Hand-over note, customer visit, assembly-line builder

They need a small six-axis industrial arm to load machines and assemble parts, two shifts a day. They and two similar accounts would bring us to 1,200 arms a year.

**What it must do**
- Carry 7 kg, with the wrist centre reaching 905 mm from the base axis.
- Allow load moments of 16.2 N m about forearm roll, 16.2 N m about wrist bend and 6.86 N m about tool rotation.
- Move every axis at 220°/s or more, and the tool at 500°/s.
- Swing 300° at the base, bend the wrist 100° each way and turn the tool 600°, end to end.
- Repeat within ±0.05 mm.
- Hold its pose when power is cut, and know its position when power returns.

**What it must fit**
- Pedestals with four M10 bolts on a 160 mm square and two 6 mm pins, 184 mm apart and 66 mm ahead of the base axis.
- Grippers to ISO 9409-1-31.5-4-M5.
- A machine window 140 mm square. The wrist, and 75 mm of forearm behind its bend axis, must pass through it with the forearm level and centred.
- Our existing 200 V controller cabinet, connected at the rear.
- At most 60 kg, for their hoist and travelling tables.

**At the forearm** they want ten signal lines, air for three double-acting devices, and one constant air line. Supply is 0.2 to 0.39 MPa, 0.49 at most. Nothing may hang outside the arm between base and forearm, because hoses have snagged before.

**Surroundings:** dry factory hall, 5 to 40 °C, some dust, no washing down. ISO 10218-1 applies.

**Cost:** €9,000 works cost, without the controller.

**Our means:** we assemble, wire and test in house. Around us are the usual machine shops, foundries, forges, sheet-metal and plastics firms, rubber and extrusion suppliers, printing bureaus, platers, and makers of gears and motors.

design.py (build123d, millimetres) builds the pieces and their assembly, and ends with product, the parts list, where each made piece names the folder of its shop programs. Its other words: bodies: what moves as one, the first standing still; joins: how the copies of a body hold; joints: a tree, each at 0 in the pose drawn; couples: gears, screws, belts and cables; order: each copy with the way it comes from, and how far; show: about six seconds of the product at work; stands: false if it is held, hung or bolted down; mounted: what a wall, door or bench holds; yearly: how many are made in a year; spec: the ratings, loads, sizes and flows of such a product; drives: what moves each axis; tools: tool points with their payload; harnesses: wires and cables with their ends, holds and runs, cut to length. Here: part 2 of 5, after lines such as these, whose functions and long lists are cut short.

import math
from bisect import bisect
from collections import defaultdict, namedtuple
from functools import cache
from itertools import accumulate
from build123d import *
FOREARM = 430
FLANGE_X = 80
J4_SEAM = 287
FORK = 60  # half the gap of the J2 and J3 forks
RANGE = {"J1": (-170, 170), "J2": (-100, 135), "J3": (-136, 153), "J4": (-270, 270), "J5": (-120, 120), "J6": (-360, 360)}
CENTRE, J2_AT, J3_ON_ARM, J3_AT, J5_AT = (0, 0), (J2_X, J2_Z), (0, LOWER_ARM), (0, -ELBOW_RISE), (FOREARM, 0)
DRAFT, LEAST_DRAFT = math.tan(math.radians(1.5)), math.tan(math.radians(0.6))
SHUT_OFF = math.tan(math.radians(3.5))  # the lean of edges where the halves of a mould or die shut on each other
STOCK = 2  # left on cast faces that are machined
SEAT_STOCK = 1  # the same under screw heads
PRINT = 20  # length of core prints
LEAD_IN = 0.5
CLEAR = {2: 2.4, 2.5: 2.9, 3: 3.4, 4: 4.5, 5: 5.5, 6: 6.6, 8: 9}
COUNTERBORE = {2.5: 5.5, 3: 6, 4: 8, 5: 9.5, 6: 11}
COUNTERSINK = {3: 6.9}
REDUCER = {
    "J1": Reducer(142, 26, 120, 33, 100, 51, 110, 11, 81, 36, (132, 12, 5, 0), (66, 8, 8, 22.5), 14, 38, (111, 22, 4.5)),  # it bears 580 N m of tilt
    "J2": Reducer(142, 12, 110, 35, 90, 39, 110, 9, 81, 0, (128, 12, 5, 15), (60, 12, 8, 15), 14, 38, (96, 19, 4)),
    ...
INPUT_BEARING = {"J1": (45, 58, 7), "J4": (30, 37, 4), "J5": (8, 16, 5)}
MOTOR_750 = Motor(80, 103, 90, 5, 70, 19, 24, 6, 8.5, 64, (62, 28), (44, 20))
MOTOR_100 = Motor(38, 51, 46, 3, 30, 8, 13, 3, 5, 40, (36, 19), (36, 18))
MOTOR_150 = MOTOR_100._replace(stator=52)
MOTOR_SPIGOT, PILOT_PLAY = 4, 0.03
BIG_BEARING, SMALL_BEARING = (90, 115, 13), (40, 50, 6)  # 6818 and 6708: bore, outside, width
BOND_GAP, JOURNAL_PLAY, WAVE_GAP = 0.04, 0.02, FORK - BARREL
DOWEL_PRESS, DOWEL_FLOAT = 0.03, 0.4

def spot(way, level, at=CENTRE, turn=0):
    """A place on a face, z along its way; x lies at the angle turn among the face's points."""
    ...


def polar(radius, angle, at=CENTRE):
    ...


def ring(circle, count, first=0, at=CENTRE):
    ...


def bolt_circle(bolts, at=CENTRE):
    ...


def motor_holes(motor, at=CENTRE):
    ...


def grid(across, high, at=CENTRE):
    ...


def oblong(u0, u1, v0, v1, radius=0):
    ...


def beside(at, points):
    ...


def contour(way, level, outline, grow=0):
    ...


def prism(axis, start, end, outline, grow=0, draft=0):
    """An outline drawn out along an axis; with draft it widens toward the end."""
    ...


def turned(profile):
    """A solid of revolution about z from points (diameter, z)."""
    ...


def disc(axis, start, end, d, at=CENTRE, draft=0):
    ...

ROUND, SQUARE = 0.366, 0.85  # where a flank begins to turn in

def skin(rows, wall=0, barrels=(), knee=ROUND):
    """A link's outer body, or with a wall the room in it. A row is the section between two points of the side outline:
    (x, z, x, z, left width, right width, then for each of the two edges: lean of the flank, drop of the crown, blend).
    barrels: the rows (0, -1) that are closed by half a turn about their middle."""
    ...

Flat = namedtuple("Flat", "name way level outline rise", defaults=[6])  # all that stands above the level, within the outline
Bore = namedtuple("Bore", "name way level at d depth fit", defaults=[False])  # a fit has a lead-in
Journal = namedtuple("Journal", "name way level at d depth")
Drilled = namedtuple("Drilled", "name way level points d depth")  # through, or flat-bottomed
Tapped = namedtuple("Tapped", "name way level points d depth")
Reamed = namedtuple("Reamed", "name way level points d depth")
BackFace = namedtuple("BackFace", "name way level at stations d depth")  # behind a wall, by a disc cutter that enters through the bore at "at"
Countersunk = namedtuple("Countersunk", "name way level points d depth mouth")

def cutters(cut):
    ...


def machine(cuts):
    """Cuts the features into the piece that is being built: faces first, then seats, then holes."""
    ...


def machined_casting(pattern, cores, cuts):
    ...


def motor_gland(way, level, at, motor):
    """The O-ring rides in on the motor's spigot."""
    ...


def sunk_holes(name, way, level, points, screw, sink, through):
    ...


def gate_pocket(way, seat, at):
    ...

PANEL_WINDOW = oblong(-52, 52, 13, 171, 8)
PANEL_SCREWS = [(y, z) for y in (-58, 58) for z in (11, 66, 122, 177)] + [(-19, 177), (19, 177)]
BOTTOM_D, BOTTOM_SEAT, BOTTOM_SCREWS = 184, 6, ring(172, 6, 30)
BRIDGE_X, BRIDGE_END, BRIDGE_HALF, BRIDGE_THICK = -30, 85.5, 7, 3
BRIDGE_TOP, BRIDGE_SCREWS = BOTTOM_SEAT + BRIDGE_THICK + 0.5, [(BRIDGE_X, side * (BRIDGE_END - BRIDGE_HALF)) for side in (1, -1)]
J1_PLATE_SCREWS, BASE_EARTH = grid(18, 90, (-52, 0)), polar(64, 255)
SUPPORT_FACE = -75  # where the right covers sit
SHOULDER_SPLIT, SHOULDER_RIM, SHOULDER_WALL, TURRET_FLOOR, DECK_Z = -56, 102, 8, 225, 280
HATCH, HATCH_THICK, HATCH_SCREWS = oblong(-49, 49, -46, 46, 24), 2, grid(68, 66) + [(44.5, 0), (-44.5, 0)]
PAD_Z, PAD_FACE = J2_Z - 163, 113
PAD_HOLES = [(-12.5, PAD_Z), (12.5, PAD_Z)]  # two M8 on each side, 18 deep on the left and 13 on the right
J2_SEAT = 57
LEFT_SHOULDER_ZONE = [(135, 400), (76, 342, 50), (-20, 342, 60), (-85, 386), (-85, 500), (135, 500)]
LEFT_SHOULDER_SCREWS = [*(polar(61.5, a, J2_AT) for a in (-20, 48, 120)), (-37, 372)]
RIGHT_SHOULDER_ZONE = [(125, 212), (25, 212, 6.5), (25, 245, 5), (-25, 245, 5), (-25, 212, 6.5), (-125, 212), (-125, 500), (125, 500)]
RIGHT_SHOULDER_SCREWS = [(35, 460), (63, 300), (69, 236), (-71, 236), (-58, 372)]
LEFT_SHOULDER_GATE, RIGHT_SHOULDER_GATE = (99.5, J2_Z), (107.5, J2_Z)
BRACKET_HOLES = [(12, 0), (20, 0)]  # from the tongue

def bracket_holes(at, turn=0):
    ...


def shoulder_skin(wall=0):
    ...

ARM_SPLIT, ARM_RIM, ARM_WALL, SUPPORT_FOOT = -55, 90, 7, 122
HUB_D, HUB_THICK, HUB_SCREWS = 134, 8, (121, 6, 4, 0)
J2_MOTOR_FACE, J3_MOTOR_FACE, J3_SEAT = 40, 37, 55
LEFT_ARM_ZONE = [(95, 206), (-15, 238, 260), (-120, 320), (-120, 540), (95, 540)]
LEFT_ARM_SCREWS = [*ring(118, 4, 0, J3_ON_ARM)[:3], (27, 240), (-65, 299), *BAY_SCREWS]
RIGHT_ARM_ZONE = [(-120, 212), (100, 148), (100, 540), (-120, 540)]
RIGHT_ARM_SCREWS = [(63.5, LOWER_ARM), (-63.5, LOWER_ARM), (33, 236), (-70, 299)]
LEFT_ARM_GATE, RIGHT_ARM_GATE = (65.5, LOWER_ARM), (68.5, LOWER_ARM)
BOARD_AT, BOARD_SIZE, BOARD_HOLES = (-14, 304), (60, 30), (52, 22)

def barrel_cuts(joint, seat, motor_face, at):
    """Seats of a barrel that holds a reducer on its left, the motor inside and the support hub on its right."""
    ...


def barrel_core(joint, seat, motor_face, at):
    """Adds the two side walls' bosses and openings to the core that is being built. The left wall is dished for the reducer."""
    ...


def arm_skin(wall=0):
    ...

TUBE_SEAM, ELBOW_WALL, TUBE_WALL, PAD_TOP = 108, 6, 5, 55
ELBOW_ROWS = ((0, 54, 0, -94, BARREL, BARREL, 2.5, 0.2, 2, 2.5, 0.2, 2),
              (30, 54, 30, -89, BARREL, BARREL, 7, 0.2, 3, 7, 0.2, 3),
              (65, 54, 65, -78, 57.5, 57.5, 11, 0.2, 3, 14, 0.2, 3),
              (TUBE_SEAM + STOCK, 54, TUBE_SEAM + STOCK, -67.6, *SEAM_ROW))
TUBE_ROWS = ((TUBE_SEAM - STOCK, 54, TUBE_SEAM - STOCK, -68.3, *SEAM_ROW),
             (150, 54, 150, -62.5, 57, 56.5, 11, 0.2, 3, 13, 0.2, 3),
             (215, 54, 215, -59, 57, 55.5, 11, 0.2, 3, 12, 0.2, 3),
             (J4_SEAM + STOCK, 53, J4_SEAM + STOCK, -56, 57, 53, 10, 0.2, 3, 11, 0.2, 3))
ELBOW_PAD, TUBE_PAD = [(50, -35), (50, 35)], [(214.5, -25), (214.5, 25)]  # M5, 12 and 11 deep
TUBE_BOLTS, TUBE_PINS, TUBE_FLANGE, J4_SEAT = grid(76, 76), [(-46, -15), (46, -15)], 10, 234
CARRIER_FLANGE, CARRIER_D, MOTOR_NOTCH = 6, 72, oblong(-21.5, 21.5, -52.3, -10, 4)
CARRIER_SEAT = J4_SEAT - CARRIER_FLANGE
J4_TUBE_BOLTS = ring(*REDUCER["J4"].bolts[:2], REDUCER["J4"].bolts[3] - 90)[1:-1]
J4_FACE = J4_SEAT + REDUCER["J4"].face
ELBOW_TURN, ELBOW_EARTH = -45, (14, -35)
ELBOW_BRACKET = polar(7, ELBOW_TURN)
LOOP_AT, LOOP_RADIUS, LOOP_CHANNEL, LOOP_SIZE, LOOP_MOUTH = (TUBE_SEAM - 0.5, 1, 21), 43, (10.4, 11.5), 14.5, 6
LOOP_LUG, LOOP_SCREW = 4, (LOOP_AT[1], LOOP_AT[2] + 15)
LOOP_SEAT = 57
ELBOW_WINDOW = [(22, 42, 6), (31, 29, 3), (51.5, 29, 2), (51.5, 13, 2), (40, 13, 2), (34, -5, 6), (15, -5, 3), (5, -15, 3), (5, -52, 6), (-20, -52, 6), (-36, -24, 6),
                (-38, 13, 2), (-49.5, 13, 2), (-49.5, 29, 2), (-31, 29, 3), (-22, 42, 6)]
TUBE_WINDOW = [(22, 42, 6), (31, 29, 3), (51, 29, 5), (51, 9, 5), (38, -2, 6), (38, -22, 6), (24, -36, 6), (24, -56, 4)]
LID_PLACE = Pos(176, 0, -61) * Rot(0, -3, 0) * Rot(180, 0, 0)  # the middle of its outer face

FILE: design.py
LID, LID_THICK, LID_OPENING = oblong(-53, 53, -41.5, 41.5, 8), 3, oblong(-47, 46, -32, 32, 6)
LID_SCREWS = [(x, y) for x in (-44, 0, 44) for y in (-36.5, 36.5)]
LID_THREADS = Tapped("lid threads", "+Z", -LID_THICK, LID_SCREWS, 3, 6)
ELBOW_CUTS = [
    *barrel_cuts("J3", J3_SEAT, J3_MOTOR_FACE, J3_AT),
    Flat("tube face", "+X", TUBE_SEAM, oblong(-60, 60, -72, 57)),
    Tapped("tube threads", "+X", TUBE_SEAM, TUBE_BOLTS, 5, 14),
    Reamed("dowel holes", "+X", TUBE_SEAM, TUBE_PINS, 5 - DOWEL_PRESS, 6),
    Tapped("bracket threads", "+X", TUBE_SEAM, bracket_holes(ELBOW_BRACKET, ELBOW_TURN), 3, 7),
    Tapped("loop guide thread", "+X", LOOP_SEAT, [LOOP_SCREW], 3, 8),
    Tapped("earth thread", "+X", TUBE_SEAM, [ELBOW_EARTH], 4, 8.5),
    Flat("pad face", "+Z", PAD_TOP, oblong(38, 62, -46, 46)),
    Tapped("pad threads", "+Z", PAD_TOP, ELBOW_PAD, 5, 12),
]
TUBE_CUTS = [
    Flat("elbow face", "-X", TUBE_SEAM, oblong(-60, 60, -72, 57)),
    Drilled("bolt holes", "-X", TUBE_SEAM, TUBE_BOLTS, CLEAR[5], TUBE_FLANGE + 1),
    Reamed("dowel holes", "-X", TUBE_SEAM, TUBE_PINS, 5, 6.5),
    BackFace("bolt seats", "-X", TUBE_SEAM + TUBE_FLANGE, CENTRE, grid(53, 53), 44, 3),
    Flat("J4 face", "+X", J4_SEAM, oblong(-60, 60, -60, 57)),
    Bore("reducer room", "+X", J4_SEAM, CENTRE, REDUCER["J4"].flange + 2, J4_SEAM - CARRIER_SEAT),
    Bore("carrier pilot", "+X", CARRIER_SEAT, CENTRE, CARRIER_D, 11, True),
    Tapped("reducer threads", "+X", CARRIER_SEAT, J4_TUBE_BOLTS, 4, 11.5),
    Drilled("driver holes", "+X", J4_SEAM, TUBE_BOLTS, COUNTERBORE[5], J4_SEAM - CARRIER_SEAT + 11),
    Flat("pad face", "+Z", PAD_TOP, oblong(202, 227, -36, 36)),
    Tapped("pad threads", "+Z", PAD_TOP, TUBE_PAD, 5, 11),
]


def top_pad(holes):
    (x, y0), (_, y1) = holes
    return prism("Z", 47, PAD_TOP + STOCK, [(x + 9, 0), (x + 7.5, y1 + 8, 7), (x - 7.5, y1 + 8, 7), (x - 9, 0), (x - 7.5, y0 - 8, 7), (x + 7.5, y0 - 8, 7)])


@cache
def elbow_pattern():
    with BuildPart() as pattern:
        add(skin(ELBOW_ROWS, 0, (0,), SQUARE))
        add(top_pad(ELBOW_PAD))
    return pattern.part


@cache
def elbow_cores():
    with BuildPart() as room:
        add(skin(ELBOW_ROWS, ELBOW_WALL, (0,), SQUARE))
        add(prism("X", TUBE_SEAM - 12, 130, oblong(-70, 70, -90, 70)), mode=Mode.SUBTRACT)
        barrel_core("J3", J3_SEAT, J3_MOTOR_FACE, J3_AT)
        add(prism("Y", -41, -FORK, oblong(64, TUBE_SEAM, -36, 12)), mode=Mode.SUBTRACT)  # a pad that feeds the hub's ring
        add(prism("X", 80, TUBE_SEAM + PRINT, ELBOW_WINDOW))
        add(disc("Z", LOOP_AT[2] - LOOP_SIZE / 2 - 0.5, LOOP_AT[2] + LOOP_SIZE / 2 + 0.5, 2 * LOOP_RADIUS + LOOP_SIZE + 1, LOOP_AT[:2])
            & prism("X", 0, TUBE_SEAM + STOCK + 1, oblong(-70, 70, -90, 70)))
        add(prism("X", LOOP_SEAT, LOOP_SEAT - 11, beside(LOOP_SCREW, oblong(-6, 6, -6, 16, 4))), mode=Mode.SUBTRACT)
        for at in ELBOW_PAD:
            add(disc("Z", 37, 54, 13, at, 0.15), mode=Mode.SUBTRACT)
    return [room.part]


def make_elbow():
    return machined_casting(elbow_pattern(), elbow_cores(), ELBOW_CUTS)


@cache
def tube_pattern():
    with BuildPart() as pattern:
        add(skin(TUBE_ROWS, 0, (), SQUARE))
        add(top_pad(TUBE_PAD))
    return pattern.part


@cache
def tube_cores():
    with BuildPart() as room:
        add(skin(TUBE_ROWS, TUBE_WALL, (), SQUARE))
        add(prism("X", TUBE_SEAM + TUBE_FLANGE + SEAT_STOCK, J4_SEAM - TUBE_WALL, oblong(-70, 70, -90, 70)), mode=Mode.INTERSECT)
        add(prism("X", CARRIER_SEAT - 10, CARRIER_SEAT + STOCK, oblong(-70, 70, -90, 70)), mode=Mode.SUBTRACT)
        add(prism("X", TUBE_SEAM - PRINT, TUBE_SEAM + TUBE_FLANGE + 2, TUBE_WINDOW + [(-y, z, r) for y, z, r in TUBE_WINDOW[::-1]]))
        add(disc("X", CARRIER_SEAT - 15, J4_SEAM, CARRIER_D - 2 * STOCK))
        add(disc("X", J4_SEAM - 2 * TUBE_WALL, J4_SEAM + PRINT, REDUCER["J4"].flange - STOCK))
        add(prism("X", CARRIER_SEAT - 14, J4_SEAM - 9, MOTOR_NOTCH))
        for at in TUBE_PAD:
            add(disc("Z", 38, 54, 12, at, 0.1), mode=Mode.SUBTRACT)
        add([LID_PLACE * prism("X", -60, 48, oblong(side * 31, side * 60, -LID_THICK - 8, 5, 2)) for side in (1, -1)], mode=Mode.SUBTRACT)
        add(LID_PLACE * prism("Z", -LID_THICK - 4, 5, oblong(-61, -30, -40, 40)), mode=Mode.SUBTRACT)
        add(LID_PLACE * prism("Z", -LID_THICK - 12, 0, LID_OPENING))
        add(LID_PLACE * prism("Z", -LID_THICK, PRINT, LID, 0.5))
    return [room.part]


def make_elbow_tube():
    with BuildPart() as tube:
        add(machined_casting(tube_pattern(), tube_cores(), TUBE_CUTS))
        add([LID_PLACE * tool for tool in cutters(LID_THREADS)], mode=Mode.SUBTRACT)
    return tube.part


# ================================================================ forearm
FORE_BACK, FORE_FRONT, FORE_RIM, FORE_SPLIT, FORE_SUPPORT, PRONG_INSIDE = J4_SEAM + 1, 361, 43, -30, -37, 27.5
FORE_ROWS = ((FORE_BACK, 53, FORE_BACK, -56, 57, 53, 10, 0.2, 3, 11, 0.2, 3),
             (350, 51.5, 350, -54, 56.5, 50, 9.5, 0.2, 3, 10, 0.2, 3),
             (400, 50, 400, -51.5, 55.5, 46.5, 8.5, 0.2, 3, 9, 0.2, 3),
             (FOREARM, 49, FOREARM, -49, 55, 45, 8, 0.2, 3, 8, 0.2, 3))
J5_SEAT, J5_MOTOR_FACE, J5_CENTRES, J5_SLANT = 35, 39, 99.7, 194.4
J5_FACE, J5_MOTOR_AT = J5_SEAT - REDUCER["J5"].face, polar(J5_CENTRES, J5_SLANT, J5_AT)
# The J5 motor's plate spreads its heat over the left wall and prong; measured from the motor's axis
J5_PLATE_SCREWS, J5_PLATE_OUTLINE = [(-25, -3), (-22, 27), (0, 27), (27, 28), (30, -12)], oblong(-31, 38, -19.5, 48, 4)
RIGHT_FORE_SCREWS = [(298, 40), (298, -42), (461, 25), (457, -29)]
LEFT_FORE_SCREWS = RIGHT_FORE_SCREWS + [(382, 38), (382, -40)]
FORE_GATE = (475.5, 0)
FORE_BOLTS, FORE_PINS = [(299, -29), (299, 29), (353, 38), (354, -44)], [(299, -19), (354, 27)]
NECK_BORE, NECK_FLOOR = 47, J4_FACE + 8
PORT_TOP, FORE_CEILING = 53, 46
VALVE_X, PORT_Y = (316.5, 327, 337.5), (-11, -1)
PORTS = [(x, y) for x in VALVE_X for y in PORT_Y]
DIRECT_PORT, SIGNAL_AT = (305.5, -16), (304, 25)
MANIFOLD_SCREWS, SIGNAL_SCREWS = [(342, -19), (342, 8), (315, 8)], grid(18, 18, SIGNAL_AT)
FORE_THREADS = [(293.5, 7), (293.5, -16)]  # two M3, 7 deep
TIE_MOUNT_AT, TIE_MOUNT_TURN, FORE_EARTH = (362, 19), 45, (312, 30)
SCALLOP_REACH, SCALLOP_RUN = (47, 95), 70
WRIST_SWEEP = 100  # the prong's inside is machined where the wrist's barrel turns beside it; further out it is cast 1 deeper


FORE_CUTS = [
    Flat("cover seat", "+Y", FORE_RIM, oblong(FORE_BACK - 2, 482, -58, 56)),
    gate_pocket("+Y", FORE_RIM, FORE_GATE),
    Flat("motor plate seat", "+Y", J5_MOTOR_FACE, beside(J5_MOTOR_AT, oblong(-32.5, 39.5, -21, 49.5, 4.5)), 8),
    Tapped("reducer threads", "+Y", FORE_RIM, ring(*REDUCER["J5"].bolts[:2], J5_SLANT + REDUCER["J5"].bolts[3], J5_AT), 3, FORE_RIM - J5_SEAT + 1),
    Tapped("motor plate threads", "+Y", J5_MOTOR_FACE, beside(J5_MOTOR_AT, J5_PLATE_SCREWS), 3, 8.2),
    Tapped("cover threads", "+Y", FORE_RIM, LEFT_FORE_SCREWS, 3, 7),
    Flat("support face", "-Y", FORE_SPLIT, oblong(FORE_BACK - 2, 378, -58, 56)),
    Bore("prong face", "-Y", PRONG_INSIDE - STOCK, J5_AT, WRIST_SWEEP, STOCK),
    Bore("reducer flange seat", "-Y", PRONG_INSIDE, J5_AT, REDUCER["J5"].flange + 1, J5_SEAT - PRONG_INSIDE),
    Bore("reducer pilot", "-Y", J5_SEAT, J5_AT, REDUCER["J5"].pilot, FORE_RIM - J5_SEAT + 0.5, True),
    Tapped("support threads", "-Y", FORE_SPLIT, FORE_BOLTS, 4, 10),
    Reamed("dowel holes", "-Y", FORE_SPLIT, FORE_PINS, 3 - DOWEL_PRESS, 4),
    Flat("neck face", "-X", J4_FACE - 2, oblong(-32, 32, -32, 32)),
    Bore("J4 output pilot", "-X", J4_FACE - 2, CENTRE, REDUCER["J4"].output, 2, True),
    Drilled("J4 output holes", "-X", J4_FACE, bolt_circle(REDUCER["J4"].out_bolts), CLEAR[4], 9),
    Drilled("cable bush hole", "-X", J4_FACE, [CENTRE], 18, 9),
    Drilled("neck bore and screw seat", "+X", FORE_FRONT, [CENTRE], NECK_BORE, FORE_FRONT - NECK_FLOOR),
    Flat("port face", "+Z", PORT_TOP, oblong(FORE_BACK - 2, 352, -27, 40)),
    Drilled("port holes", "+Z", PORT_TOP, PORTS, 8, 8),
    Drilled("manifold screw holes", "+Z", PORT_TOP, MANIFOLD_SCREWS, CLEAR[3], 8),
    Drilled("signal socket hole", "+Z", PORT_TOP, [SIGNAL_AT], 12.5, 8),
    Tapped("direct port thread", "+Z", PORT_TOP, [DIRECT_PORT], 10, 10),
    Tapped("signal socket threads", "+Z", PORT_TOP, SIGNAL_SCREWS, 2.5, 5),
    Tapped("accessory threads", "+Z", PORT_TOP, FORE_THREADS, 3, 7),
]
FORE_SUPPORT_CUTS = [
    Flat("joint face", "+Y", FORE_SPLIT, oblong(FORE_BACK - 2, 482, -58, 56)),
    Bore("bearing seat", "+Y", FORE_SPLIT, J5_AT, SMALL_BEARING[1] + BOND_GAP, SMALL_BEARING[2], True),
    Bore("bearing shoulder", "+Y", FORE_SPLIT - SMALL_BEARING[2], J5_AT, SMALL_BEARING[1] - 3, 4),
    Drilled("dowel holes", "+Y", FORE_SPLIT, FORE_PINS, 3 + DOWEL_FLOAT, 8),
    Flat("cover seat", "-Y", FORE_SUPPORT, oblong(FORE_BACK - 2, 482, -58, 56)),
    gate_pocket("-Y", FORE_SUPPORT, FORE_GATE),
    *sunk_holes("bolt holes", "-Y", FORE_SUPPORT, FORE_BOLTS, 4, 4, 8),
    Tapped("cover threads", "-Y", FORE_SUPPORT, RIGHT_FORE_SCREWS + [TIE_MOUNT_AT], 3, 8.5),
    Tapped("earth thread", "-Y", FORE_SUPPORT, [FORE_EARTH], 4, 8.5),
]


def fore_skin(wall=0):
    return skin(FORE_ROWS, wall, (-1,), SQUARE)


def scallops(leaning=False):
    """Hollows in the prongs' edges. The J6 mount lands in them just beyond J5's range; they widen outward, so that the reducer stays clear.
    In the support their ends lean, as steps of the die form them."""
    hollows = [prism("X", *SCALLOP_REACH, oblong(-33.5, 33.5, *sorted((-33.5 * side, SCALLOP_RUN * side)), 33.5), draft=0.06) for side in (-1, 1)]
    if leaning:
        step = prism("Y", FORE_SPLIT + STOCK + 1, FORE_SUPPORT - STOCK, oblong(*SCALLOP_REACH, -SCALLOP_RUN, SCALLOP_RUN), -0.1, -SHUT_OFF)
        hollows = [hollow & step for hollow in hollows]
    return [Pos(FOREARM, 0, 0) * Rot(0, angle, 0) * hollow for angle, hollow in zip(RANGE["J5"], hollows)]


@cache
def fore_pattern():
    with BuildPart() as pattern:
        add(fore_skin())
        sides = FORE_SPLIT - STOCK, FORE_RIM + STOCK
        back = [(FORE_BACK + 0.02 + abs(y) * LEAST_DRAFT, y) for y in (sides[1], 0, sides[0])]
        add(prism("Z", -70, 70, back + [(500, y) for y in sides]), mode=Mode.INTERSECT)
        add(disc("X", J4_FACE - 2 - STOCK, FORE_BACK + 2, 57))
        add(prism("Z", 47, PORT_TOP + STOCK, [(289.6, -24, 3), (350, -24, 3), (350.6, 0), (350.2, 14, 3), (317.6, 14, 2), (317, 38, 3), (290, 38, 3), (289, 0)]))
    return pattern.part


@cache
def fore_cores():
    with BuildPart() as core:
        add(prism("Y", FORE_SPLIT - PRINT, 32, [(296, -49, 4), (356, -48, 3), (356, 36, 4), (350, FORE_CEILING, 2), (296, FORE_CEILING, 2)]))
        for u0, u1, v0, v1 in ((285, 304.5, -35, -14), (285, 304.5, 23.5, 34.5), (347.5, 365, 22, 50), (348.5, 365, -55, -38.5)):
            add(prism("Y", FORE_SPLIT - PRINT - 1, FORE_SPLIT + 8, oblong(u0, u1, v0, v1, 4)), mode=Mode.SUBTRACT)
        add(disc("X", NECK_FLOOR + STOCK, FORE_FRONT + 5, NECK_BORE - STOCK))
        add(prism("Y", 25, FORE_RIM + PRINT, beside(J5_MOTOR_AT, oblong(-21, 21, -20.5, 20.5, 3)), draft=-DRAFT))
        gap = [(FORE_FRONT, -70), (FORE_FRONT, 27.5), (374, 27.5, 1.5), (345, 70), (500, 70), (500, -70)]
        add(prism("Y", FORE_SPLIT - 6, PRONG_INSIDE + 1, gap))
        add(disc("Y", PRONG_INSIDE - STOCK, PRONG_INSIDE + 2, WRIST_SWEEP - 2, J5_AT), mode=Mode.SUBTRACT)
        add(scallops())
        add(disc("Y", 20, J5_SEAT - STOCK, REDUCER["J5"].flange - 3, J5_AT))
        add(disc("Y", 21, FORE_RIM + PRINT, REDUCER["J5"].pilot - 3, J5_AT, -DRAFT))
    return [core.part]


def make_forearm():
    return machined_casting(fore_pattern(), fore_cores(), FORE_CUTS)


@cache
def fore_support_pattern():
    inside, outside = FORE_SPLIT + STOCK, FORE_SUPPORT - STOCK
    with BuildPart() as pattern:
        add(fore_skin())
        add(prism("Y", inside, outside, oblong(FORE_BACK + 0.1, 500, -70, 70), draft=-DRAFT), mode=Mode.INTERSECT)
        add(disc("Y", inside + 1, outside - 1, SMALL_BEARING[1] - 7, J5_AT, DRAFT), mode=Mode.SUBTRACT)
        add(scallops(leaning=True), mode=Mode.SUBTRACT)
        window = [(308, -45, 6), (341, -45, 6), (353, -31, 6), (353, 16, 6), (308, 16, 6)]
        add(prism("Y", inside + 1, outside - 1, window, draft=DRAFT), mode=Mode.SUBTRACT)
    return pattern.part


def make_forearm_support():
    return machined_casting(fore_support_pattern(), [], FORE_SUPPORT_CUTS)


# ================================================================ wrist
WRIST_D, WRIST_LEFT, WRIST_RIGHT, WRIST_NOSE, J6_SEAT = 95, 26, -29, 50, 59
NOSE_ROWS = tuple((x, 33, x, -41, WRIST_LEFT + STOCK - 0.3, -WRIST_RIGHT - 0.3, 2.5, 0.1, 3, 9, 0.1, 3) for x in (10, WRIST_NOSE + STOCK))
J6_RING = [polar(REDUCER["J6"].bolts[0] / 2, a) for a in (44, 67.5, 79.5, 91, 114.5, 138, 168.5, -11.5, -44, -67.5, -91, -102.5, -114.5, -138)]
MOUNT_CHIN, MOUNT_PINS = [(-20, -31), (14, -34)], [(-4, -36), (-6.3, 28)]
MOUNT_BROW = [J6_RING[1], J6_RING[4]]  # these two screws of the ring go on through the mount into the wrist
J6_MOTOR_FACE, MOUNT_BOSS, BOSS_CORNER = 40, 23, 13.5  # the mount reaches into the wrist with the reducer's toothed ring
MOTOR_POCKET, CABLE_BORE = 19.8, 34
# Two groups of three screws, on bosses above and below the J6 motor, and two dowels carry the torque of J5
J5_CIRCLE, J5_SPREAD, J5_GRIP, JOURNAL_FOOT = REDUCER["J5"].out_bolts[0], 26, 8, FORE_SPLIT + WAVE_GAP
J5_BOLTS = [at for turn in (-J5_SPREAD, 0, J5_SPREAD) for at in ring(J5_CIRCLE, 2, REDUCER["J5"].out_bolts[3] + turn)]
J5_PINS = ring(J5_CIRCLE, 2, REDUCER["J5"].out_bolts[3] + J5_SPREAD / 2)
WRIST_CUTS = [
    Flat("left face", "+Y", WRIST_LEFT, oblong(-50, 54, -50, 50)),
    Bore("J5 output pilot", "+Y", WRIST_LEFT, CENTRE, REDUCER["J5"].output, WRIST_LEFT - J5_FACE, True),
    Drilled("J5 output holes", "+Y", J5_FACE, J5_BOLTS, CLEAR[4], J5_GRIP + 2),
    Reamed("drive pin holes", "+Y", J5_FACE, J5_PINS, 3 - DOWEL_PRESS, 4),
    Flat("journal end", "-Y", FORE_SPLIT - SMALL_BEARING[2], oblong(-24, 24, -24, 24)),
    Journal("journal", "-Y", FORE_SPLIT - SMALL_BEARING[2], CENTRE, SMALL_BEARING[0] - JOURNAL_PLAY, SMALL_BEARING[2] + WAVE_GAP),
    Bore("cable bore", "-Y", FORE_SPLIT - SMALL_BEARING[2], CENTRE, CABLE_BORE, 14, True),
    Drilled("driver holes and screw seats", "-Y", JOURNAL_FOOT, J5_BOLTS, COUNTERBORE[4], J5_FACE - J5_GRIP - JOURNAL_FOOT),
    Flat("nose face", "+X", WRIST_NOSE, oblong(-31, 29, -43, 35)),
    Flat("mount room", "+X", J6_MOTOR_FACE - 1, oblong(*[-MOUNT_BOSS - 0.5, MOUNT_BOSS + 0.5] * 2, BOSS_CORNER + 0.5), WRIST_NOSE - J6_MOTOR_FACE + 3),
    Tapped("mount threads", "+X", WRIST_NOSE, MOUNT_CHIN + MOUNT_BROW, 3, 8),
    Reamed("dowel holes", "+X", WRIST_NOSE, MOUNT_PINS, 3 - DOWEL_PRESS, 4),
]


@cache
def wrist_pattern():
    with BuildPart() as pattern:
        left, end = WRIST_LEFT + STOCK, FORE_SPLIT - SMALL_BEARING[2] - STOCK
        add(spot("+Y", 0, CENTRE, 180) * turned([(0, left), (WRIST_D - 3.5, left), (WRIST_D - 1.5, left - 1), (WRIST_D, 0),
                                                 (WRIST_D - 1.5, WRIST_RIGHT + 1), (WRIST_D - 3.5, WRIST_RIGHT), (72, WRIST_RIGHT),
                                                 (70, WRIST_RIGHT - 1), (43.5, WRIST_RIGHT - 1), (43, end), (0, end)]))
        add(skin(NOSE_ROWS))
    return pattern.part


@cache
def wrist_cores():
    with BuildPart() as core:
        add(disc("Y", WRIST_RIGHT + 6, MOTOR_POCKET, WRIST_D - 10))
        fillet(core.edges().filter_by(GeomType.CIRCLE), 3)
        for side in (1, -1):
            add(prism("Y", J5_FACE - J5_GRIP - SEAT_STOCK, WRIST_LEFT, oblong(-17.5, 17.5, side * MOTOR_POCKET, side * WRIST_D / 2, 4)), mode=Mode.SUBTRACT)
        add(prism("X", 0, WRIST_NOSE + PRINT, oblong(-MOTOR_POCKET, MOTOR_POCKET, -MOTOR_POCKET, MOTOR_POCKET, 4)))
        add(disc("Y", -10, FORE_SUPPORT - PRINT, 31, draft=-DRAFT))
    return [core.part]


def make_wrist():
    return machined_casting(wrist_pattern(), wrist_cores(), WRIST_CUTS)


# ================================================================ covers
# The link's skin, the plane that the cover sits on, its zone, its screws, its wall and its gate; closed: it has a wall where the zone ends.
Cover = namedtuple("Cover", "skin rim zone screws wall gate closed blister", defaults=[False, None])
FORE_ZONE = oblong(FORE_BACK, 500, -70, 70)
BLISTER, BLISTER_TOP = [(280, -41), (364, -41, 20), (364, 1, 20), (280, 1)], -59
COVERS = {
    "Left shoulder cover": Cover(shoulder_skin, SHOULDER_RIM, LEFT_SHOULDER_ZONE, LEFT_SHOULDER_SCREWS, 2.5, LEFT_SHOULDER_GATE),
    "Right shoulder cover": Cover(shoulder_skin, SUPPORT_FACE, RIGHT_SHOULDER_ZONE, RIGHT_SHOULDER_SCREWS, 3, RIGHT_SHOULDER_GATE),
    "Left arm cover": Cover(arm_skin, ARM_RIM, LEFT_ARM_ZONE, LEFT_ARM_SCREWS, 2.5, LEFT_ARM_GATE),
    "Right arm cover": Cover(arm_skin, SUPPORT_FACE, RIGHT_ARM_ZONE, RIGHT_ARM_SCREWS, 3, RIGHT_ARM_GATE),
    "Left forearm cover": Cover(fore_skin, FORE_RIM, FORE_ZONE, LEFT_FORE_SCREWS, 2, FORE_GATE, True),
    "Right forearm cover": Cover(fore_skin, FORE_SUPPORT, FORE_ZONE, RIGHT_FORE_SCREWS, 2, FORE_GATE, True, BLISTER),
}
COVER_GAP, WELL_D, WELL_FLOOR = 0.4, 6.4, 2


def blister_foot(body):
    """The edges where the blister rises from the skin."""
    low, high = BLISTER[0][1] - 1, BLISTER[-1][1] + 1
    return [e for e in body.edges() if all(BLISTER_TOP + 1 < p.Y < FORE_SUPPORT - 1 and p.X < BLISTER[1][0] + 1 and low < p.Z < high for p in (e @ 0, e @ 1))]


@cache
def cover_outside(name):
    cover = COVERS[name]
    side = math.copysign(1, cover.rim)
    with BuildPart() as outside:
        add(cover.skin())
        if cover.blister:
            add(prism("Y", cover.rim, BLISTER_TOP, cover.blister, 1, -0.1))
        add(prism("Y", cover.rim, cover.rim + side * 50, cover.zone, -COVER_GAP, -DRAFT if cover.closed else -SHUT_OFF), mode=Mode.INTERSECT)
        if cover.blister:
            fillet(blister_foot(outside.part), cover.wall / 2)
        well = turned([(0, -1), (CLEAR[3], -1), (CLEAR[3], WELL_FLOOR), (WELL_D, WELL_FLOOR), (WELL_D + 2, 50), (0, 50)])
        add([spot("+Y" if side > 0 else "-Y", cover.rim, at, 50) * well for at in cover.screws], mode=Mode.SUBTRACT)
    return outside.part


@cache
def cover_inside(name):
    cover = COVERS[name]
    side = math.copysign(1, cover.rim)
    with BuildPart() as inside:
        add(cover.skin(cover.wall))
        if cover.blister:
            add(prism("Y", cover.rim, BLISTER_TOP + cover.wall, cover.blister, 1 - cover.wall, -0.1))
        if cover.closed:
            add(prism("Y", cover.rim - side, cover.rim + side * 50, cover.zone, -COVER_GAP - cover.wall, -DRAFT), mode=Mode.INTERSECT)
            end_wall = [e for e in inside.faces().sort_by(Axis.X)[0].edges() if side * (e.center().Y - cover.rim) > 0]
            fillet(end_wall + [e for e in inside.edges() if e.center().Y < BLISTER_TOP + cover.wall + 0.1 and e not in end_wall], cover.wall / 2)
        add([disc("Y", cover.rim - side * 2, cover.rim + side * 50, WELL_D + 3.4, at, 0.02) for at in cover.screws], mode=Mode.SUBTRACT)
    return inside.part


def cover_shell(name):
    with BuildPart() as shell:
        add(cover_outside(name))
        add(cover_inside(name), mode=Mode.SUBTRACT)
    return shell.part


def make_left_shoulder_cover():
    return cover_shell("Left shoulder cover")


def make_right_shoulder_cover():
    return cover_shell("Right shoulder cover")


def make_left_arm_cover():
    return cover_shell("Left arm cover")


def make_right_arm_cover():
    return cover_shell("Right arm cover")


def make_left_forearm_cover():
    return cover_shell("Left forearm cover")


def make_right_forearm_cover():
    return cover_shell("Right forearm cover")


# ================================================================ hubs, flange and J6 mount
HUB_BORE, HUB_LENGTH = 82, HUB_THICK + WAVE_GAP + BIG_BEARING[2]
# Within its play the hub is clocked true to 0.02, with the link turning on its reducer, and then screwed down.
HUB_PLAY = 0.09
HUB_SPIGOT, HUB_JOURNAL = HUB_D - HUB_PLAY, BIG_BEARING[0] - JOURNAL_PLAY
HUB_OUTSIDE = [(HUB_JOURNAL - 2, HUB_LENGTH), (HUB_JOURNAL, HUB_LENGTH - 1), (HUB_JOURNAL, HUB_THICK),
               (HUB_SPIGOT, HUB_THICK), (HUB_SPIGOT, LEAD_IN), (HUB_SPIGOT - 2 * LEAD_IN, 0)]
HUB_INSIDE = [(HUB_BORE + 3, HUB_LENGTH), (HUB_BORE, HUB_LENGTH - 3), (HUB_BORE, 7), (HUB_BORE + 14, 0)]
HUB_CUTS = sunk_holes("screw holes", "+Z", HUB_THICK, bolt_circle(HUB_SCREWS), 4, 4.2, HUB_THICK + 1)

# ISO 9409-1-31.5-4-M5: pilot 40 h8, recess 20 H7, four M5 and one pin hole 5 H7 on a circle of 31.5
J6_FACE = J6_SEAT + REDUCER["J6"].face
FLANGE_D, FLANGE_LENGTH, FLANGE_RECESS, FLANGE_CIRCLE = 39.98, FLANGE_X - J6_FACE, 20, 31.5
FLANGE_FLOOR, GREASE_HOLE = FLANGE_LENGTH - 5, 6.5
FLANGE_PINS = ring(28, 2, 90)  # they carry the torque of J6

OUTPUT_RECESS, RECESS_DEPTH = {"J1": 44, "J4": 27}, 2  # for the cable sleeves
# The J6 seal runs on a hardened and ground collar of the reducer's output. The flange is centred inside it, on the dry side
COLLAR_BORE, COLLAR_HIGH = 37, 3.5
FLANGE_SPIGOT, FLANGE_STEP = COLLAR_BORE - 0.02, COLLAR_HIGH + 0.3
FLANGE_OUTSIDE = [(FLANGE_D - 2 * LEAD_IN, FLANGE_LENGTH), (FLANGE_D, FLANGE_LENGTH - LEAD_IN), (FLANGE_D, FLANGE_STEP + 0.3), (FLANGE_D - 0.6, FLANGE_STEP),
                  (FLANGE_SPIGOT, FLANGE_STEP), (FLANGE_SPIGOT, LEAD_IN), (FLANGE_SPIGOT - 2 * LEAD_IN, 0)]
FLANGE_INSIDE = [(FLANGE_RECESS + 2 * LEAD_IN, FLANGE_LENGTH), (FLANGE_RECESS, FLANGE_LENGTH - LEAD_IN), (FLANGE_RECESS, FLANGE_FLOOR),
                 (GREASE_HOLE, FLANGE_FLOOR), (GREASE_HOLE, 0)]
FLANGE_CUTS = [
    Tapped("tool threads", "+Z", FLANGE_LENGTH, ring(FLANGE_CIRCLE, 4, 45), 5, 6),
    Reamed("pin hole", "+Z", FLANGE_LENGTH, ring(FLANGE_CIRCLE, 1), 5, 5),
    *sunk_holes("screw holes", "+Z", FLANGE_FLOOR, bolt_circle(REDUCER["J6"].out_bolts), 2.5, 2.7, FLANGE_FLOOR + 0.5),
    Reamed("drive pin holes", "-Z", 0, FLANGE_PINS, 3 - DOWEL_PRESS, 4),
]

J6_JACKING = [polar(REDUCER["J6"].bolts[0] / 2, a) for a in (55.5, 126.5, -55.5, -126.5)]
MOUNT_THICK, MOUNT_R = J6_SEAT - WRIST_NOSE, REDUCER["J6"].flange / 2
MOUNT_OUTLINE = [(MOUNT_R, MOUNT_R, MOUNT_R), (-MOUNT_R, MOUNT_R, MOUNT_R), (-MOUNT_R, -11.3, MOUNT_R), (-24.3, -21.8, 5.5), (-23.5, -36, 4),
                 (-3, -42.5, 45), (17.5, -39, 4), (21.5, -25.4, 5.5), (MOUNT_R, -11.3, MOUNT_R)]
MOUNT_BACK, BOSS_OUTLINE = J6_MOTOR_FACE - WRIST_NOSE, oblong(-MOUNT_BOSS, MOUNT_BOSS, -MOUNT_BOSS, MOUNT_BOSS, BOSS_CORNER)
MOUNT_CUTS = [
    Bore("reducer pilot", "+Z", MOUNT_THICK, CENTRE, REDUCER["J6"].pilot, REDUCER["J6"].back + 0.2, True),
    Bore("motor pilot", "+Z", MOUNT_THICK - REDUCER["J6"].back - 0.2, CENTRE, MOTOR_100.pilot, 5.5, True),
    Tapped("reducer threads", "+Z", MOUNT_THICK, [at for at in J6_RING if at not in MOUNT_BROW], 3, MOUNT_THICK + 1.2),
    Drilled("screw holes", "+Z", MOUNT_THICK, MOUNT_CHIN + MOUNT_BROW, CLEAR[3], MOUNT_THICK + 0.5),
    Reamed("dowel holes", "+Z", MOUNT_THICK, MOUNT_PINS, 3, MOUNT_THICK + 0.5),
    *motor_gland("-Z", MOUNT_BACK, CENTRE, MOTOR_100),
    Tapped("motor threads", "-Z", MOUNT_BACK, motor_holes(MOTOR_100), 3, 6),
]

# The J4 carrier, from the reducer's seat, with the motor toward +x: its cheeks bear the motor's plate and leave the belt open on that side
CARRIER_LENGTH, CARRIER_BORE, CARRIER_FLOOR = 22, 46, -REDUCER["J4"].back - 0.2
J4_PLATE_SCREWS, GUARD_SCREWS = grid(18, 56), [(-20, 20), (-20, -20)]  # a key reaches all four tension screws from the lid, past motor and guard
CARRIER_OUTSIDE = [(REDUCER["J4"].flange - 1, 0), (REDUCER["J4"].flange, -0.5), (REDUCER["J4"].flange, -CARRIER_FLANGE), (CARRIER_D - PILOT_PLAY, -CARRIER_FLANGE),
                   (CARRIER_D - PILOT_PLAY, -CARRIER_FLANGE - 4), (CARRIER_D - 1, -CARRIER_FLANGE - 5), (CARRIER_D - 1, -CARRIER_LENGTH)]
CARRIER_INSIDE = [(REDUCER["J4"].pilot + 2 * LEAD_IN, 0), (REDUCER["J4"].pilot, -LEAD_IN), (REDUCER["J4"].pilot, CARRIER_FLOOR),
                  (CARRIER_BORE, CARRIER_FLOOR), (CARRIER_BORE, -CARRIER_LENGTH)]
CARRIER_CUTS = [
    Flat("belt opening", "-Z", CARRIER_FLOOR + 0.2, oblong(14, 50, -45, 45), 11),
    Tapped("motor plate threads", "-Z", -CARRIER_LENGTH, J4_PLATE_SCREWS, 3, 7),
    Drilled("room for the guard's screws", "-Z", -CARRIER_LENGTH, GUARD_SCREWS, COUNTERBORE[3], 1.5),
    Drilled("screw holes", "+Z", 0, bolt_circle(REDUCER["J4"].bolts)[1:-1], CLEAR[4], CARRIER_FLANGE + 0.5),
    Tapped("reducer threads", "+Z", 0, bolt_circle(REDUCER["J4"].bolts)[::7], 4, CARRIER_FLANGE + 1.5),
]


def sleeve_profiles(joint, length, wall):
    outside, collar = REDUCER[joint].hollow - 1.5, OUTPUT_RECESS[joint] - 0.2
    bore = outside - 2 * wall
    return ([(outside - 1, length), (outside, length - 0.5), (outside, RECESS_DEPTH), (collar, RECESS_DEPTH), (collar, 0)],
            [(bore + 1, length), (bore, length - 1), (bore, 1), (bore + 2, 0)])


J1_SLEEVE, J4_SLEEVE = sleeve_profiles("J1", 86, 2.25), sleeve_profiles("J4", 64, 1.5)
# A lid pressed into the wrist's journal: the J6 plugs pass its window, and their leads are tied to its face
GUIDE_Y, GUIDE_FLANGE, GUIDE_PLUG = FORE_SPLIT - SMALL_BEARING[2], 1, CABLE_BORE + 0.08
GUIDE_TIE_AT, GUIDE_TIE_TURN = (8, -5), 45  # the tie points along the loop, which so coils round the axis
GUIDE_OUTSIDE = [(GUIDE_PLUG - 1, 6), (GUIDE_PLUG, 5), (GUIDE_PLUG, 0), (39, 0), (39, -0.5), (38, -GUIDE_FLANGE)]
GUIDE_INSIDE = [(31.5, 6), (31, 5.5), (31, 1), (CLEAR[3], 1), (CLEAR[3], -GUIDE_FLANGE)]
GUIDE_CUTS = [Flat("window", "-Z", 1.5, oblong(-14.5, 2.5, -7, 7, 4.5), 3), Drilled("tie holes", "-Z", -GUIDE_FLANGE, ring(8, 2, GUIDE_TIE_TURN + 90, GUIDE_TIE_AT), 3, 2.5)]
STOP_HIGH = 8
STOP_SLEEVE = [(12, STOP_HIGH), (13, STOP_HIGH - 0.5), (13, 0)], [(8.4, STOP_HIGH), (8.4, 0)]


def turned_piece(outside, inside, cuts=()):
    with BuildPart() as piece:
        with BuildSketch(Plane.XZ):
            Polygon(*[(d / 2, z) for d, z in outside[::-1] + inside], align=None)
        revolve(axis=Axis.Z)
        machine(cuts)
    return piece.part


def make_support_hub():
    return turned_piece(HUB_OUTSIDE, HUB_INSIDE, HUB_CUTS)


def make_tool_flange():
    return turned_piece(FLANGE_OUTSIDE, FLANGE_INSIDE, FLANGE_CUTS)


def make_j1_cable_sleeve():
    return turned_piece(*J1_SLEEVE)


def make_j4_cable_sleeve():
    return turned_piece(*J4_SLEEVE)


def make_j5_cable_guide():
    return turned_piece(GUIDE_OUTSIDE, GUIDE_INSIDE, GUIDE_CUTS)


def make_j4_carrier():
    return turned_piece(CARRIER_OUTSIDE, CARRIER_INSIDE, CARRIER_CUTS)


def make_stop_sleeve():
    return turned_piece(*STOP_SLEEVE)


def make_j6_mount():
    with BuildPart() as mount:
        extrude(Face(contour("+Z", 0, MOUNT_OUTLINE)), MOUNT_THICK, (0, 0, 1))
        extrude(Face(contour("+Z", 0, BOSS_OUTLINE)), -MOUNT_BACK, (0, 0, -1))
        machine(MOUNT_CUTS)
    return mount.part


# ================================================================ belt drives
# HTD grooves after ISO 13050: pitch, pitch line over the tips, root radius and depth, flank angle, tip radius; belt width and back, pulley width and flange
Profile = namedtuple("Profile", "pitch line root depth flank tip belt back width flange")
HTD_5M, HTD_3M = Profile(5, 0.57, 1.6, 2.2, 6, 0.5, 9, 1.6, 12.5, 1.5), Profile(3, 0.38, 0.95, 1.3, 9, 0.3, 6, 1.2, 8, 0.8)
Pulley = namedtuple("Pulley", "profile teeth bore key screw")
J1_INPUT_PULLEY, J1_MOTOR_PULLEY = Pulley(HTD_5M, 40, 45, 6, 4), Pulley(HTD_5M, 40, MOTOR_750.shaft, MOTOR_750.key, 4)
J4_INPUT_PULLEY, J5_INPUT_PULLEY = Pulley(HTD_3M, 40, 27, 3, 3), Pulley(HTD_3M, 25, INPUT_BEARING["J5"][0], 3, 3)
SMALL_PULLEY = Pulley(HTD_3M, 22, MOTOR_100.shaft, MOTOR_100.key, 3)  # J4 and J5 are geared 90.9:1 in all: 5740 rpm at full speed
J1_CENTRES, J4_CENTRES = 70, 31.8
# For each belt: the pulley on the reducer, the one on the motor, their centres, and how far the first lies behind the reducer's flange
BELTS = {"J1": (J1_INPUT_PULLEY, J1_MOTOR_PULLEY, J1_CENTRES, 14), "J4": (J4_INPUT_PULLEY, SMALL_PULLEY, J4_CENTRES, 13),
         "J5": (J5_INPUT_PULLEY, SMALL_PULLEY, J5_CENTRES, 9)}


def tip_d(pulley):
    return round(pulley.teeth * pulley.profile.pitch / math.pi - 2 * pulley.profile.line, 2)


def key_top(shaft, key):
    return shaft / 2 + 0.4 * key


def pulley_profiles(pulley):
    width, flange, rim = pulley.profile.width, pulley.profile.flange, round(tip_d(pulley) + pulley.profile.pitch + 0.5)
    return ([(tip_d(pulley) - 0.6, width), (tip_d(pulley), width - 0.3), (tip_d(pulley), flange), (rim, flange), (rim, 0)],
            [(pulley.bore + 0.6, width), (pulley.bore, width - 0.3), (pulley.bore, 0.3), (pulley.bore + 0.6, 0)])


def groove_side(pulley):
    """One side of the groove on +x: where the root's arc ends, where the tip's arc begins, and where that meets the tip circle."""
    profile, radius = pulley.profile, tip_d(pulley) / 2
    along, across = Vector(polar(1, profile.flank)), Vector(polar(1, profile.flank + 90))
    root_end = Vector(radius - profile.depth + profile.root, 0) + across * profile.root
    beside_root = root_end + across * profile.tip
    flank = math.sqrt((radius - profile.tip) ** 2 - beside_root.dot(across) ** 2) - beside_root.dot(along)
    return [(p.X, p.Y) for p in (root_end, root_end + along * flank, (beside_root + along * flank).normalized() * radius)]


def groove_face(pulley):
    profile, (root, flank, tip) = pulley.profile, groove_side(pulley)
    with BuildSketch() as groove:
        with BuildLine():
            RadiusArc((tip_d(pulley) / 2 - profile.depth, 0), root, profile.root)
            Line(root, flank)
            RadiusArc(flank, tip, -profile.tip)
            Polyline(tip, (tip[0] + 1, tip[1]), (tip[0] + 1, 0))
            mirror(about=Plane.XZ)
        make_face()
    return groove.sketch


def toothed_pulley(pulley):
    """One flange only: the two pulleys of a belt face opposite ways."""
    profile, groove = pulley.profile, groove_face(pulley)
    with BuildPart() as wheel:
        add(turned_piece(*pulley_profiles(pulley)))
        with BuildSketch(Plane.XY.offset(profile.flange)):
            with PolarLocations(0, pulley.teeth):
                add(groove)
        extrude(amount=profile.width, mode=Mode.SUBTRACT)
        with BuildSketch():
            Rectangle(key_top(pulley.bore, pulley.key) + 0.2, pulley.key, align=(Align.MIN, Align.CENTER))
        extrude(amount=profile.width, mode=Mode.SUBTRACT)
        add(disc("X", 0, -tip_d(pulley), pulley.screw, (0, profile.width / 2)), mode=Mode.SUBTRACT)
    return wheel.part


def make_j1_input_pulley():
    return toothed_pulley(J1_INPUT_PULLEY)


def make_j1_motor_pulley():
    return toothed_pulley(J1_MOTOR_PULLEY)


def make_j4_input_pulley():
    return toothed_pulley(J4_INPUT_PULLEY)


def make_j5_input_pulley():
    return toothed_pulley(J5_INPUT_PULLEY)


def make_small_pulley():
    return toothed_pulley(SMALL_PULLEY)


def make_belt(joint):
    """The belt's back, from the reducer's pulley at the origin to the motor's on +x; its teeth are left out"""
    first, second, centres, _ = BELTS[joint]
    angle = math.degrees(math.acos((tip_d(first) - tip_d(second)) / 2 / centres))
    with BuildPart() as belt:
        with BuildSketch():
            for over, mode in ((first.profile.back, Mode.ADD), (0, Mode.SUBTRACT)):
                a, b = ([polar(tip_d(p) / 2 + over, t, (x, 0)) for t in (angle, far, -angle)] for p, x, far in ((first, 0, 180), (second, centres, 0)))
                with BuildLine():
                    ThreePointArc(*a)
                    Line(a[2], b[2])
                    ThreePointArc(*b[::-1])
                    Line(b[0], a[0])
                make_face(mode=mode)
        extrude(amount=first.profile.belt / 2, both=True)
    return belt.part


# The J1 motor hangs under the floor of a channel whose walls bear on the deck. It is open toward the reducer, so nothing lies under that pulley,
# and its wide screw holes let it slide to tension the belt. Measured from the reducer's axis and the motor's face.
CHANNEL_X, CHANNEL_WIDE, CHANNEL_GAP, CHANNEL_FLOOR, CHANNEL_HIGH = (J1_CENTRES - 40, J1_CENTRES + 41), 100, 73, 8, MOTOR_750.reach
CHANNEL_CUTS = [
    Bore("motor pilot", "-Z", 0, (J1_CENTRES, 0), MOTOR_750.pilot, CHANNEL_FLOOR + 0.5, True),
    Tapped("motor threads", "-Z", 0, motor_holes(MOTOR_750, (J1_CENTRES, 0)), 5, CHANNEL_FLOOR + 1.6),
    Drilled("screw holes", "-Z", 0, [(-x, y) for x, y in J1_PLATE_SCREWS], 6.5, CHANNEL_HIGH + 0.5),
]


def channel_section(stock=0):
    half = [(CHANNEL_WIDE / 2, -stock), (CHANNEL_WIDE / 2, CHANNEL_HIGH + stock), (CHANNEL_GAP / 2, CHANNEL_HIGH + stock), (CHANNEL_GAP / 2, CHANNEL_FLOOR)]
    return half + [(-y, z) for y, z in half[::-1]]


def make_j1_motor_plate():
    with BuildPart() as channel:
        with BuildSketch(Plane.YZ.offset(CHANNEL_X[0])):
            Polygon(*channel_section(), align=None)
        extrude(amount=CHANNEL_X[1] - CHANNEL_X[0])
        machine(CHANNEL_CUTS)
    return channel.part


# ================================================================ plates cut from sheet
# Outline, thickness, round holes (diameter, points), slots along x (width, travel, points), windows, and what is drilled after cutting
Plate = namedtuple("Plate", "outline thick holes slots windows cuts", defaults=[(), (), (), ()])
J4_PLATE_SIDE = [(51, 19.5, 2), (29, 19.5, 2), (16.5, 35, 30), (-35, 35, 35)]
J4_MOTOR_PLATE = Plate(J4_PLATE_SIDE + [(x, -y, r) for x, y, r in J4_PLATE_SIDE[::-1]], 4, [(24, [CENTRE]), (MOTOR_150.pilot + 0.3, [(J4_CENTRES, 0)])],
                       [(CLEAR[3], 2, J4_PLATE_SCREWS)], cuts=[Tapped("motor and guard threads", "+Z", 4, motor_holes(MOTOR_150, (J4_CENTRES, 0)) + GUARD_SCREWS, 3, 5.5)])
J5_MOTOR_PLATE = Plate(J5_PLATE_OUTLINE, 4, [(MOTOR_100.pilot + 0.3, [CENTRE])], [(CLEAR[3], 2, J5_PLATE_SCREWS)],
                       cuts=[Tapped("motor threads", "+Z", 4, motor_holes(MOTOR_100), 3, 5.5)])
BASE_BRACKET, FLOOR_MOUNTS = (7, 0), [(-42, -35), (-42, 17)]
BOTTOM_PLATE = Plate(oblong(-BOTTOM_D / 2, BOTTOM_D / 2, -BOTTOM_D / 2, BOTTOM_D / 2, BOTTOM_D / 2), 3, [(CLEAR[4], BOTTOM_SCREWS)])
BRIDGE_SIDE = [(34, 9, 3), (BRIDGE_X + BRIDGE_HALF, 14, 8), (BRIDGE_X + BRIDGE_HALF, BRIDGE_END, BRIDGE_HALF), (BRIDGE_X - BRIDGE_HALF, BRIDGE_END, BRIDGE_HALF),
               (BRIDGE_X - BRIDGE_HALF, 40, 4), (-46.5, 40, 3)]
BRIDGE = Plate(BRIDGE_SIDE + [(x, -y, r) for x, y, r in BRIDGE_SIDE[::-1]], BRIDGE_THICK,
               cuts=[Tapped("bracket threads", "+Z", BRIDGE_THICK, bracket_holes(BASE_BRACKET) + FLOOR_MOUNTS, 3, BRIDGE_THICK + 1.5),
                     Countersunk("screw holes", "-Z", 0, BRIDGE_SCREWS, CLEAR[3], BRIDGE_THICK + 1, COUNTERSINK[3])])
HATCH_PLATE = Plate(HATCH, HATCH_THICK, [(CLEAR[3], HATCH_SCREWS)])
# Two straps take the sling above the centre of gravity; packings hold them clear of the covers. Measured from the middle of the shoulder's pads, x up
LIFT_AT, STRAP_HOLES = 600 - PAD_Z, [(0, x) for x, _ in PAD_HOLES]
STRAP_PACKING = Plate(oblong(-12.5, 12.5, -24, 24, 12), 6, [(CLEAR[8], STRAP_HOLES)])
LIFTING_STRAP = Plate([(-12.5, -24, 12), (LIFT_AT + 24, -24, 24), (LIFT_AT + 24, 24, 24), (-12.5, 24, 12)], 8, [(CLEAR[8], STRAP_HOLES), (16, [(LIFT_AT, 0)])])
LID_PLATE = Plate(LID, LID_THICK, cuts=[Countersunk("screw holes", "+Z", LID_THICK, LID_SCREWS, CLEAR[3], LID_THICK + 1, COUNTERSINK[3])])
PORT_PLATE = Plate(oblong(311.3, 348, -23, 12.5, 2), 1, [(8, PORTS), (CLEAR[3], MANIFOLD_SCREWS)])

PANEL_OUTLINE, PANEL_FACE = oblong(-64, 64, 4.5, 183.5, 6), -160
MAIN_AT, USER_AT, AIR_AT, VENT_AT = (-26, 61), (32, 34), [(-13, 161), (13, 161)], (-41, 130)
EARTH_AT = (16, 104)
MAIN_SCREWS, USER_SCREWS = (32, 83), (31, 31)
PANEL_GAP, SHIM_D = 1, 8  # shims at the screws take the clamp load and leave the foam squeezed by a third
GASKET = Plate(PANEL_OUTLINE, 1.5, [(SHIM_D, PANEL_SCREWS)], windows=[PANEL_WINDOW])
PANEL = Plate(PANEL_OUTLINE, 4, [(CLEAR[4], PANEL_SCREWS), (27, [USER_AT])], windows=[beside(MAIN_AT, oblong(-17.5, 17.5, -30, 30, 2))],
              cuts=[Tapped("main socket and earth threads", "+Z", 4, grid(*MAIN_SCREWS, MAIN_AT) + [EARTH_AT], 4, 6),
                    Tapped("user socket threads", "+Z", 4, grid(*USER_SCREWS, USER_AT), 3, 6),
                    Tapped("air inlet threads", "+Z", 4, AIR_AT, 12, 7), Tapped("vent thread", "+Z", 4, [VENT_AT], 10, 7)])


def cut_plate(plate):
    with BuildPart() as sheet:
        with BuildSketch():
            add(Face(contour("+Z", 0, plate.outline)))
            for d, points in plate.holes:
                with Locations(*points):
                    Circle(d / 2, mode=Mode.SUBTRACT)
            for width, travel, points in plate.slots:
                with Locations(*points):
                    SlotCenterToCenter(travel, width, mode=Mode.SUBTRACT)
            for window in plate.windows:
                add(Face(contour("+Z", 0, window)), mode=Mode.SUBTRACT)
        extrude(amount=plate.thick)
        machine(plate.cuts)
    return sheet.part


def make_j4_motor_plate():
    return cut_plate(J4_MOTOR_PLATE)


def make_j5_motor_plate():
    return cut_plate(J5_MOTOR_PLATE)


def make_bottom_plate():
    return cut_plate(BOTTOM_PLATE)


def make_hatch():
    return cut_plate(HATCH_PLATE)


def make_service_lid():
    return cut_plate(LID_PLATE)


def make_strap_packing():
    return cut_plate(STRAP_PACKING)


def make_lifting_strap():
    return cut_plate(LIFTING_STRAP)


def make_cable_bridge():
    return cut_plate(BRIDGE)


def make_port_plate():
    return cut_plate(PORT_PLATE)


def make_connector_panel():
    return cut_plate(PANEL)


def make_panel_gasket():
    return cut_plate(GASKET)


BRACKET_THICK, BRACKET_WIDE, BRACKET_FOOT, BRACKET_TONGUE = 3, 10, 25, 45


def make_cable_bracket():
    """An angle whose tongue the harness is tied to."""
    t = BRACKET_THICK
    side = [(0, t, 2 * t), (0, -BRACKET_TONGUE), (t, -BRACKET_TONGUE), (t, 0, t), (BRACKET_FOOT, 0), (BRACKET_FOOT, t)]
    with BuildPart() as bracket:
        extrude(Face(contour("+Y", 0, side)), BRACKET_WIDE / 2, both=True)
        with Locations(*BRACKET_HOLES):
            Hole(CLEAR[3] / 2)
    return bracket.part


GUARD_THICK, GUARD_WIDE, GUARD_LEG, GUARD_DROP, GUARD_LENGTH, GUARD_NOTCH = 1, 48, 24.5, 11, 88, (24, 6)


def make_j4_cable_guard():
    """A shelf on two legs, 2 above the J4 motor, which keeps the harness's slack off it."""
    t = GUARD_THICK
    side = [(-GUARD_LEG, 0), (GUARD_DROP, 0, 2 * t), (GUARD_DROP, GUARD_LENGTH), (GUARD_DROP - t, GUARD_LENGTH), (GUARD_DROP - t, t, t), (-GUARD_LEG, t)]
    with BuildPart() as guard:
        extrude(Face(contour("+Y", 0, side)), GUARD_WIDE / 2, both=True)
        Box(2 * GUARD_LEG, *GUARD_NOTCH, align=(Align.CENTER, Align.CENTER, Align.MIN), mode=Mode.SUBTRACT)
        with Locations(*GUARD_SCREWS):
            Hole(CLEAR[3] / 2)
    return guard.part


def make_j4_loop_guide():
    """A half ring with a channel, which wires and hoses fill by less than half; they are fed in one by one through the slit in its top"""
    with BuildPart() as guide:
        with BuildSketch(Plane.YZ):
            with Locations((LOOP_RADIUS, 0)):
                RectangleRounded(LOOP_SIZE, LOOP_SIZE, 2)
                RectangleRounded(*LOOP_CHANNEL, 1.5, mode=Mode.SUBTRACT)
                Rectangle(LOOP_MOUTH, LOOP_SIZE, align=(Align.CENTER, Align.MIN), mode=Mode.SUBTRACT)
        revolve(axis=Axis.Z, revolution_arc=180)
        for y in (LOOP_RADIUS, -LOOP_RADIUS):  # both mouths are flared
            add(prism("X", -7, 0.5, [(*p, 2) for p in grid(*LOOP_CHANNEL, (y, 0))], -0.8, 0.22), mode=Mode.SUBTRACT)
        rise = LOOP_SCREW[1] - LOOP_AT[2]
        with BuildSketch(Plane.YZ.offset(LOOP_SEAT - LOOP_AT[0])):
            add(Face(contour("+Z", 0, oblong(-6, 6, LOOP_CHANNEL[1] / 2, rise + 4.5, 1))))
            with Locations((0, rise)):
                Circle(CLEAR[3] / 2, mode=Mode.SUBTRACT)
        extrude(amount=LOOP_LUG)
    return guide.part


BOARD_THICK = 1.6


def make_junction_board():
    with BuildPart() as board:
        with BuildSketch():
            Rectangle(*BOARD_SIZE)
            with Locations(*grid(*BOARD_HOLES)):
                Circle(1.6, mode=Mode.SUBTRACT)
        extrude(amount=BOARD_THICK)
    return board.part


# ================================================================ valve manifold
MANIFOLD_X, MANIFOLD_Y, MANIFOLD_UNDER, GALLERY_Z = (311.5, 346), (-28.5, 30), 34, 38
EXHAUST_Y, EXHAUST_WIDE, EXHAUST_DEEP = (-16.5, 4.5), 3, 1.5  # grooves that vent the valves into the arm, which breathes through the panel
FEED_AT, VALVE_SCREW_Y, GALLERY_Y = (332, 23), (-24.5, 14), sum(PORT_Y) / 2
MANIFOLD_OUTLINE = oblong(*MANIFOLD_X, *MANIFOLD_Y, 1)
VALVE_SCREWS = [(x, y) for x in VALVE_X for y in VALVE_SCREW_Y]
MANIFOLD_CUTS = [
    Tapped("port threads", "+Z", FORE_CEILING, PORTS, 5, 4.2),
    Tapped("fixing threads", "+Z", FORE_CEILING, MANIFOLD_SCREWS, 3, 7),
    Drilled("valve outlets", "-Z", MANIFOLD_UNDER, PORTS, 2, 7),
    Drilled("valve inlets", "-Z", MANIFOLD_UNDER, [(x, GALLERY_Y) for x in VALVE_X], 2, GALLERY_Z - MANIFOLD_UNDER),
    Tapped("valve threads", "-Z", MANIFOLD_UNDER, VALVE_SCREWS, 2, 5),
    Tapped("feed thread", "-Z", MANIFOLD_UNDER, [FEED_AT], 5, 4.2),
    Drilled("pressure gallery", "+X", MANIFOLD_X[1], [(GALLERY_Y, GALLERY_Z)], 2.5, MANIFOLD_X[1] - VALVE_X[0]),
    Tapped("gallery plug thread", "+X", MANIFOLD_X[1], [(GALLERY_Y, GALLERY_Z)], 3, 5),
    Drilled("cross gallery", "+Y", MANIFOLD_Y[1], [(FEED_AT[0], GALLERY_Z + 1)], 3.3, MANIFOLD_Y[1] - GALLERY_Y + 1),
    Tapped("cross gallery plug thread", "+Y", MANIFOLD_Y[1], [(FEED_AT[0], GALLERY_Z + 1)], 4, 5),
]


def make_valve_manifold():
    with BuildPart() as manifold:
        extrude(Face(contour("+Z", MANIFOLD_UNDER, MANIFOLD_OUTLINE)), FORE_CEILING - MANIFOLD_UNDER, (0, 0, 1))
        with Locations(*[(VALVE_X[1], y, MANIFOLD_UNDER) for y in EXHAUST_Y]):
            Box(50, EXHAUST_WIDE, 2 * EXHAUST_DEEP, mode=Mode.SUBTRACT)
        for cut in MANIFOLD_CUTS:
            machine([cut])
    return manifold.part


# ================================================================ bought reducers and motors
LIP_SEAL = {"J1": (112, 5), "J2": (100, 5), "J3": (80, 4), "J4": (58, 4), "J5": (72, 3), "J6": (47, 3)}  # outside, width
O_RING = {"J1": 114, "J2": 114, "J3": 84, "J6": 46}  # in a groove of the flange
DIRECT_FACE = {"J2": J2_MOTOR_FACE - J2_SEAT, "J3": J3_MOTOR_FACE - J3_SEAT, "J6": J6_MOTOR_FACE - J6_SEAT}  # motors in line with their reducers
CAM_SCREW = {"J2": "M5x12", "J3": "M5x12", "J6": "M3x8"}  # their wave generators slide onto the keyed shafts and are held by an end screw
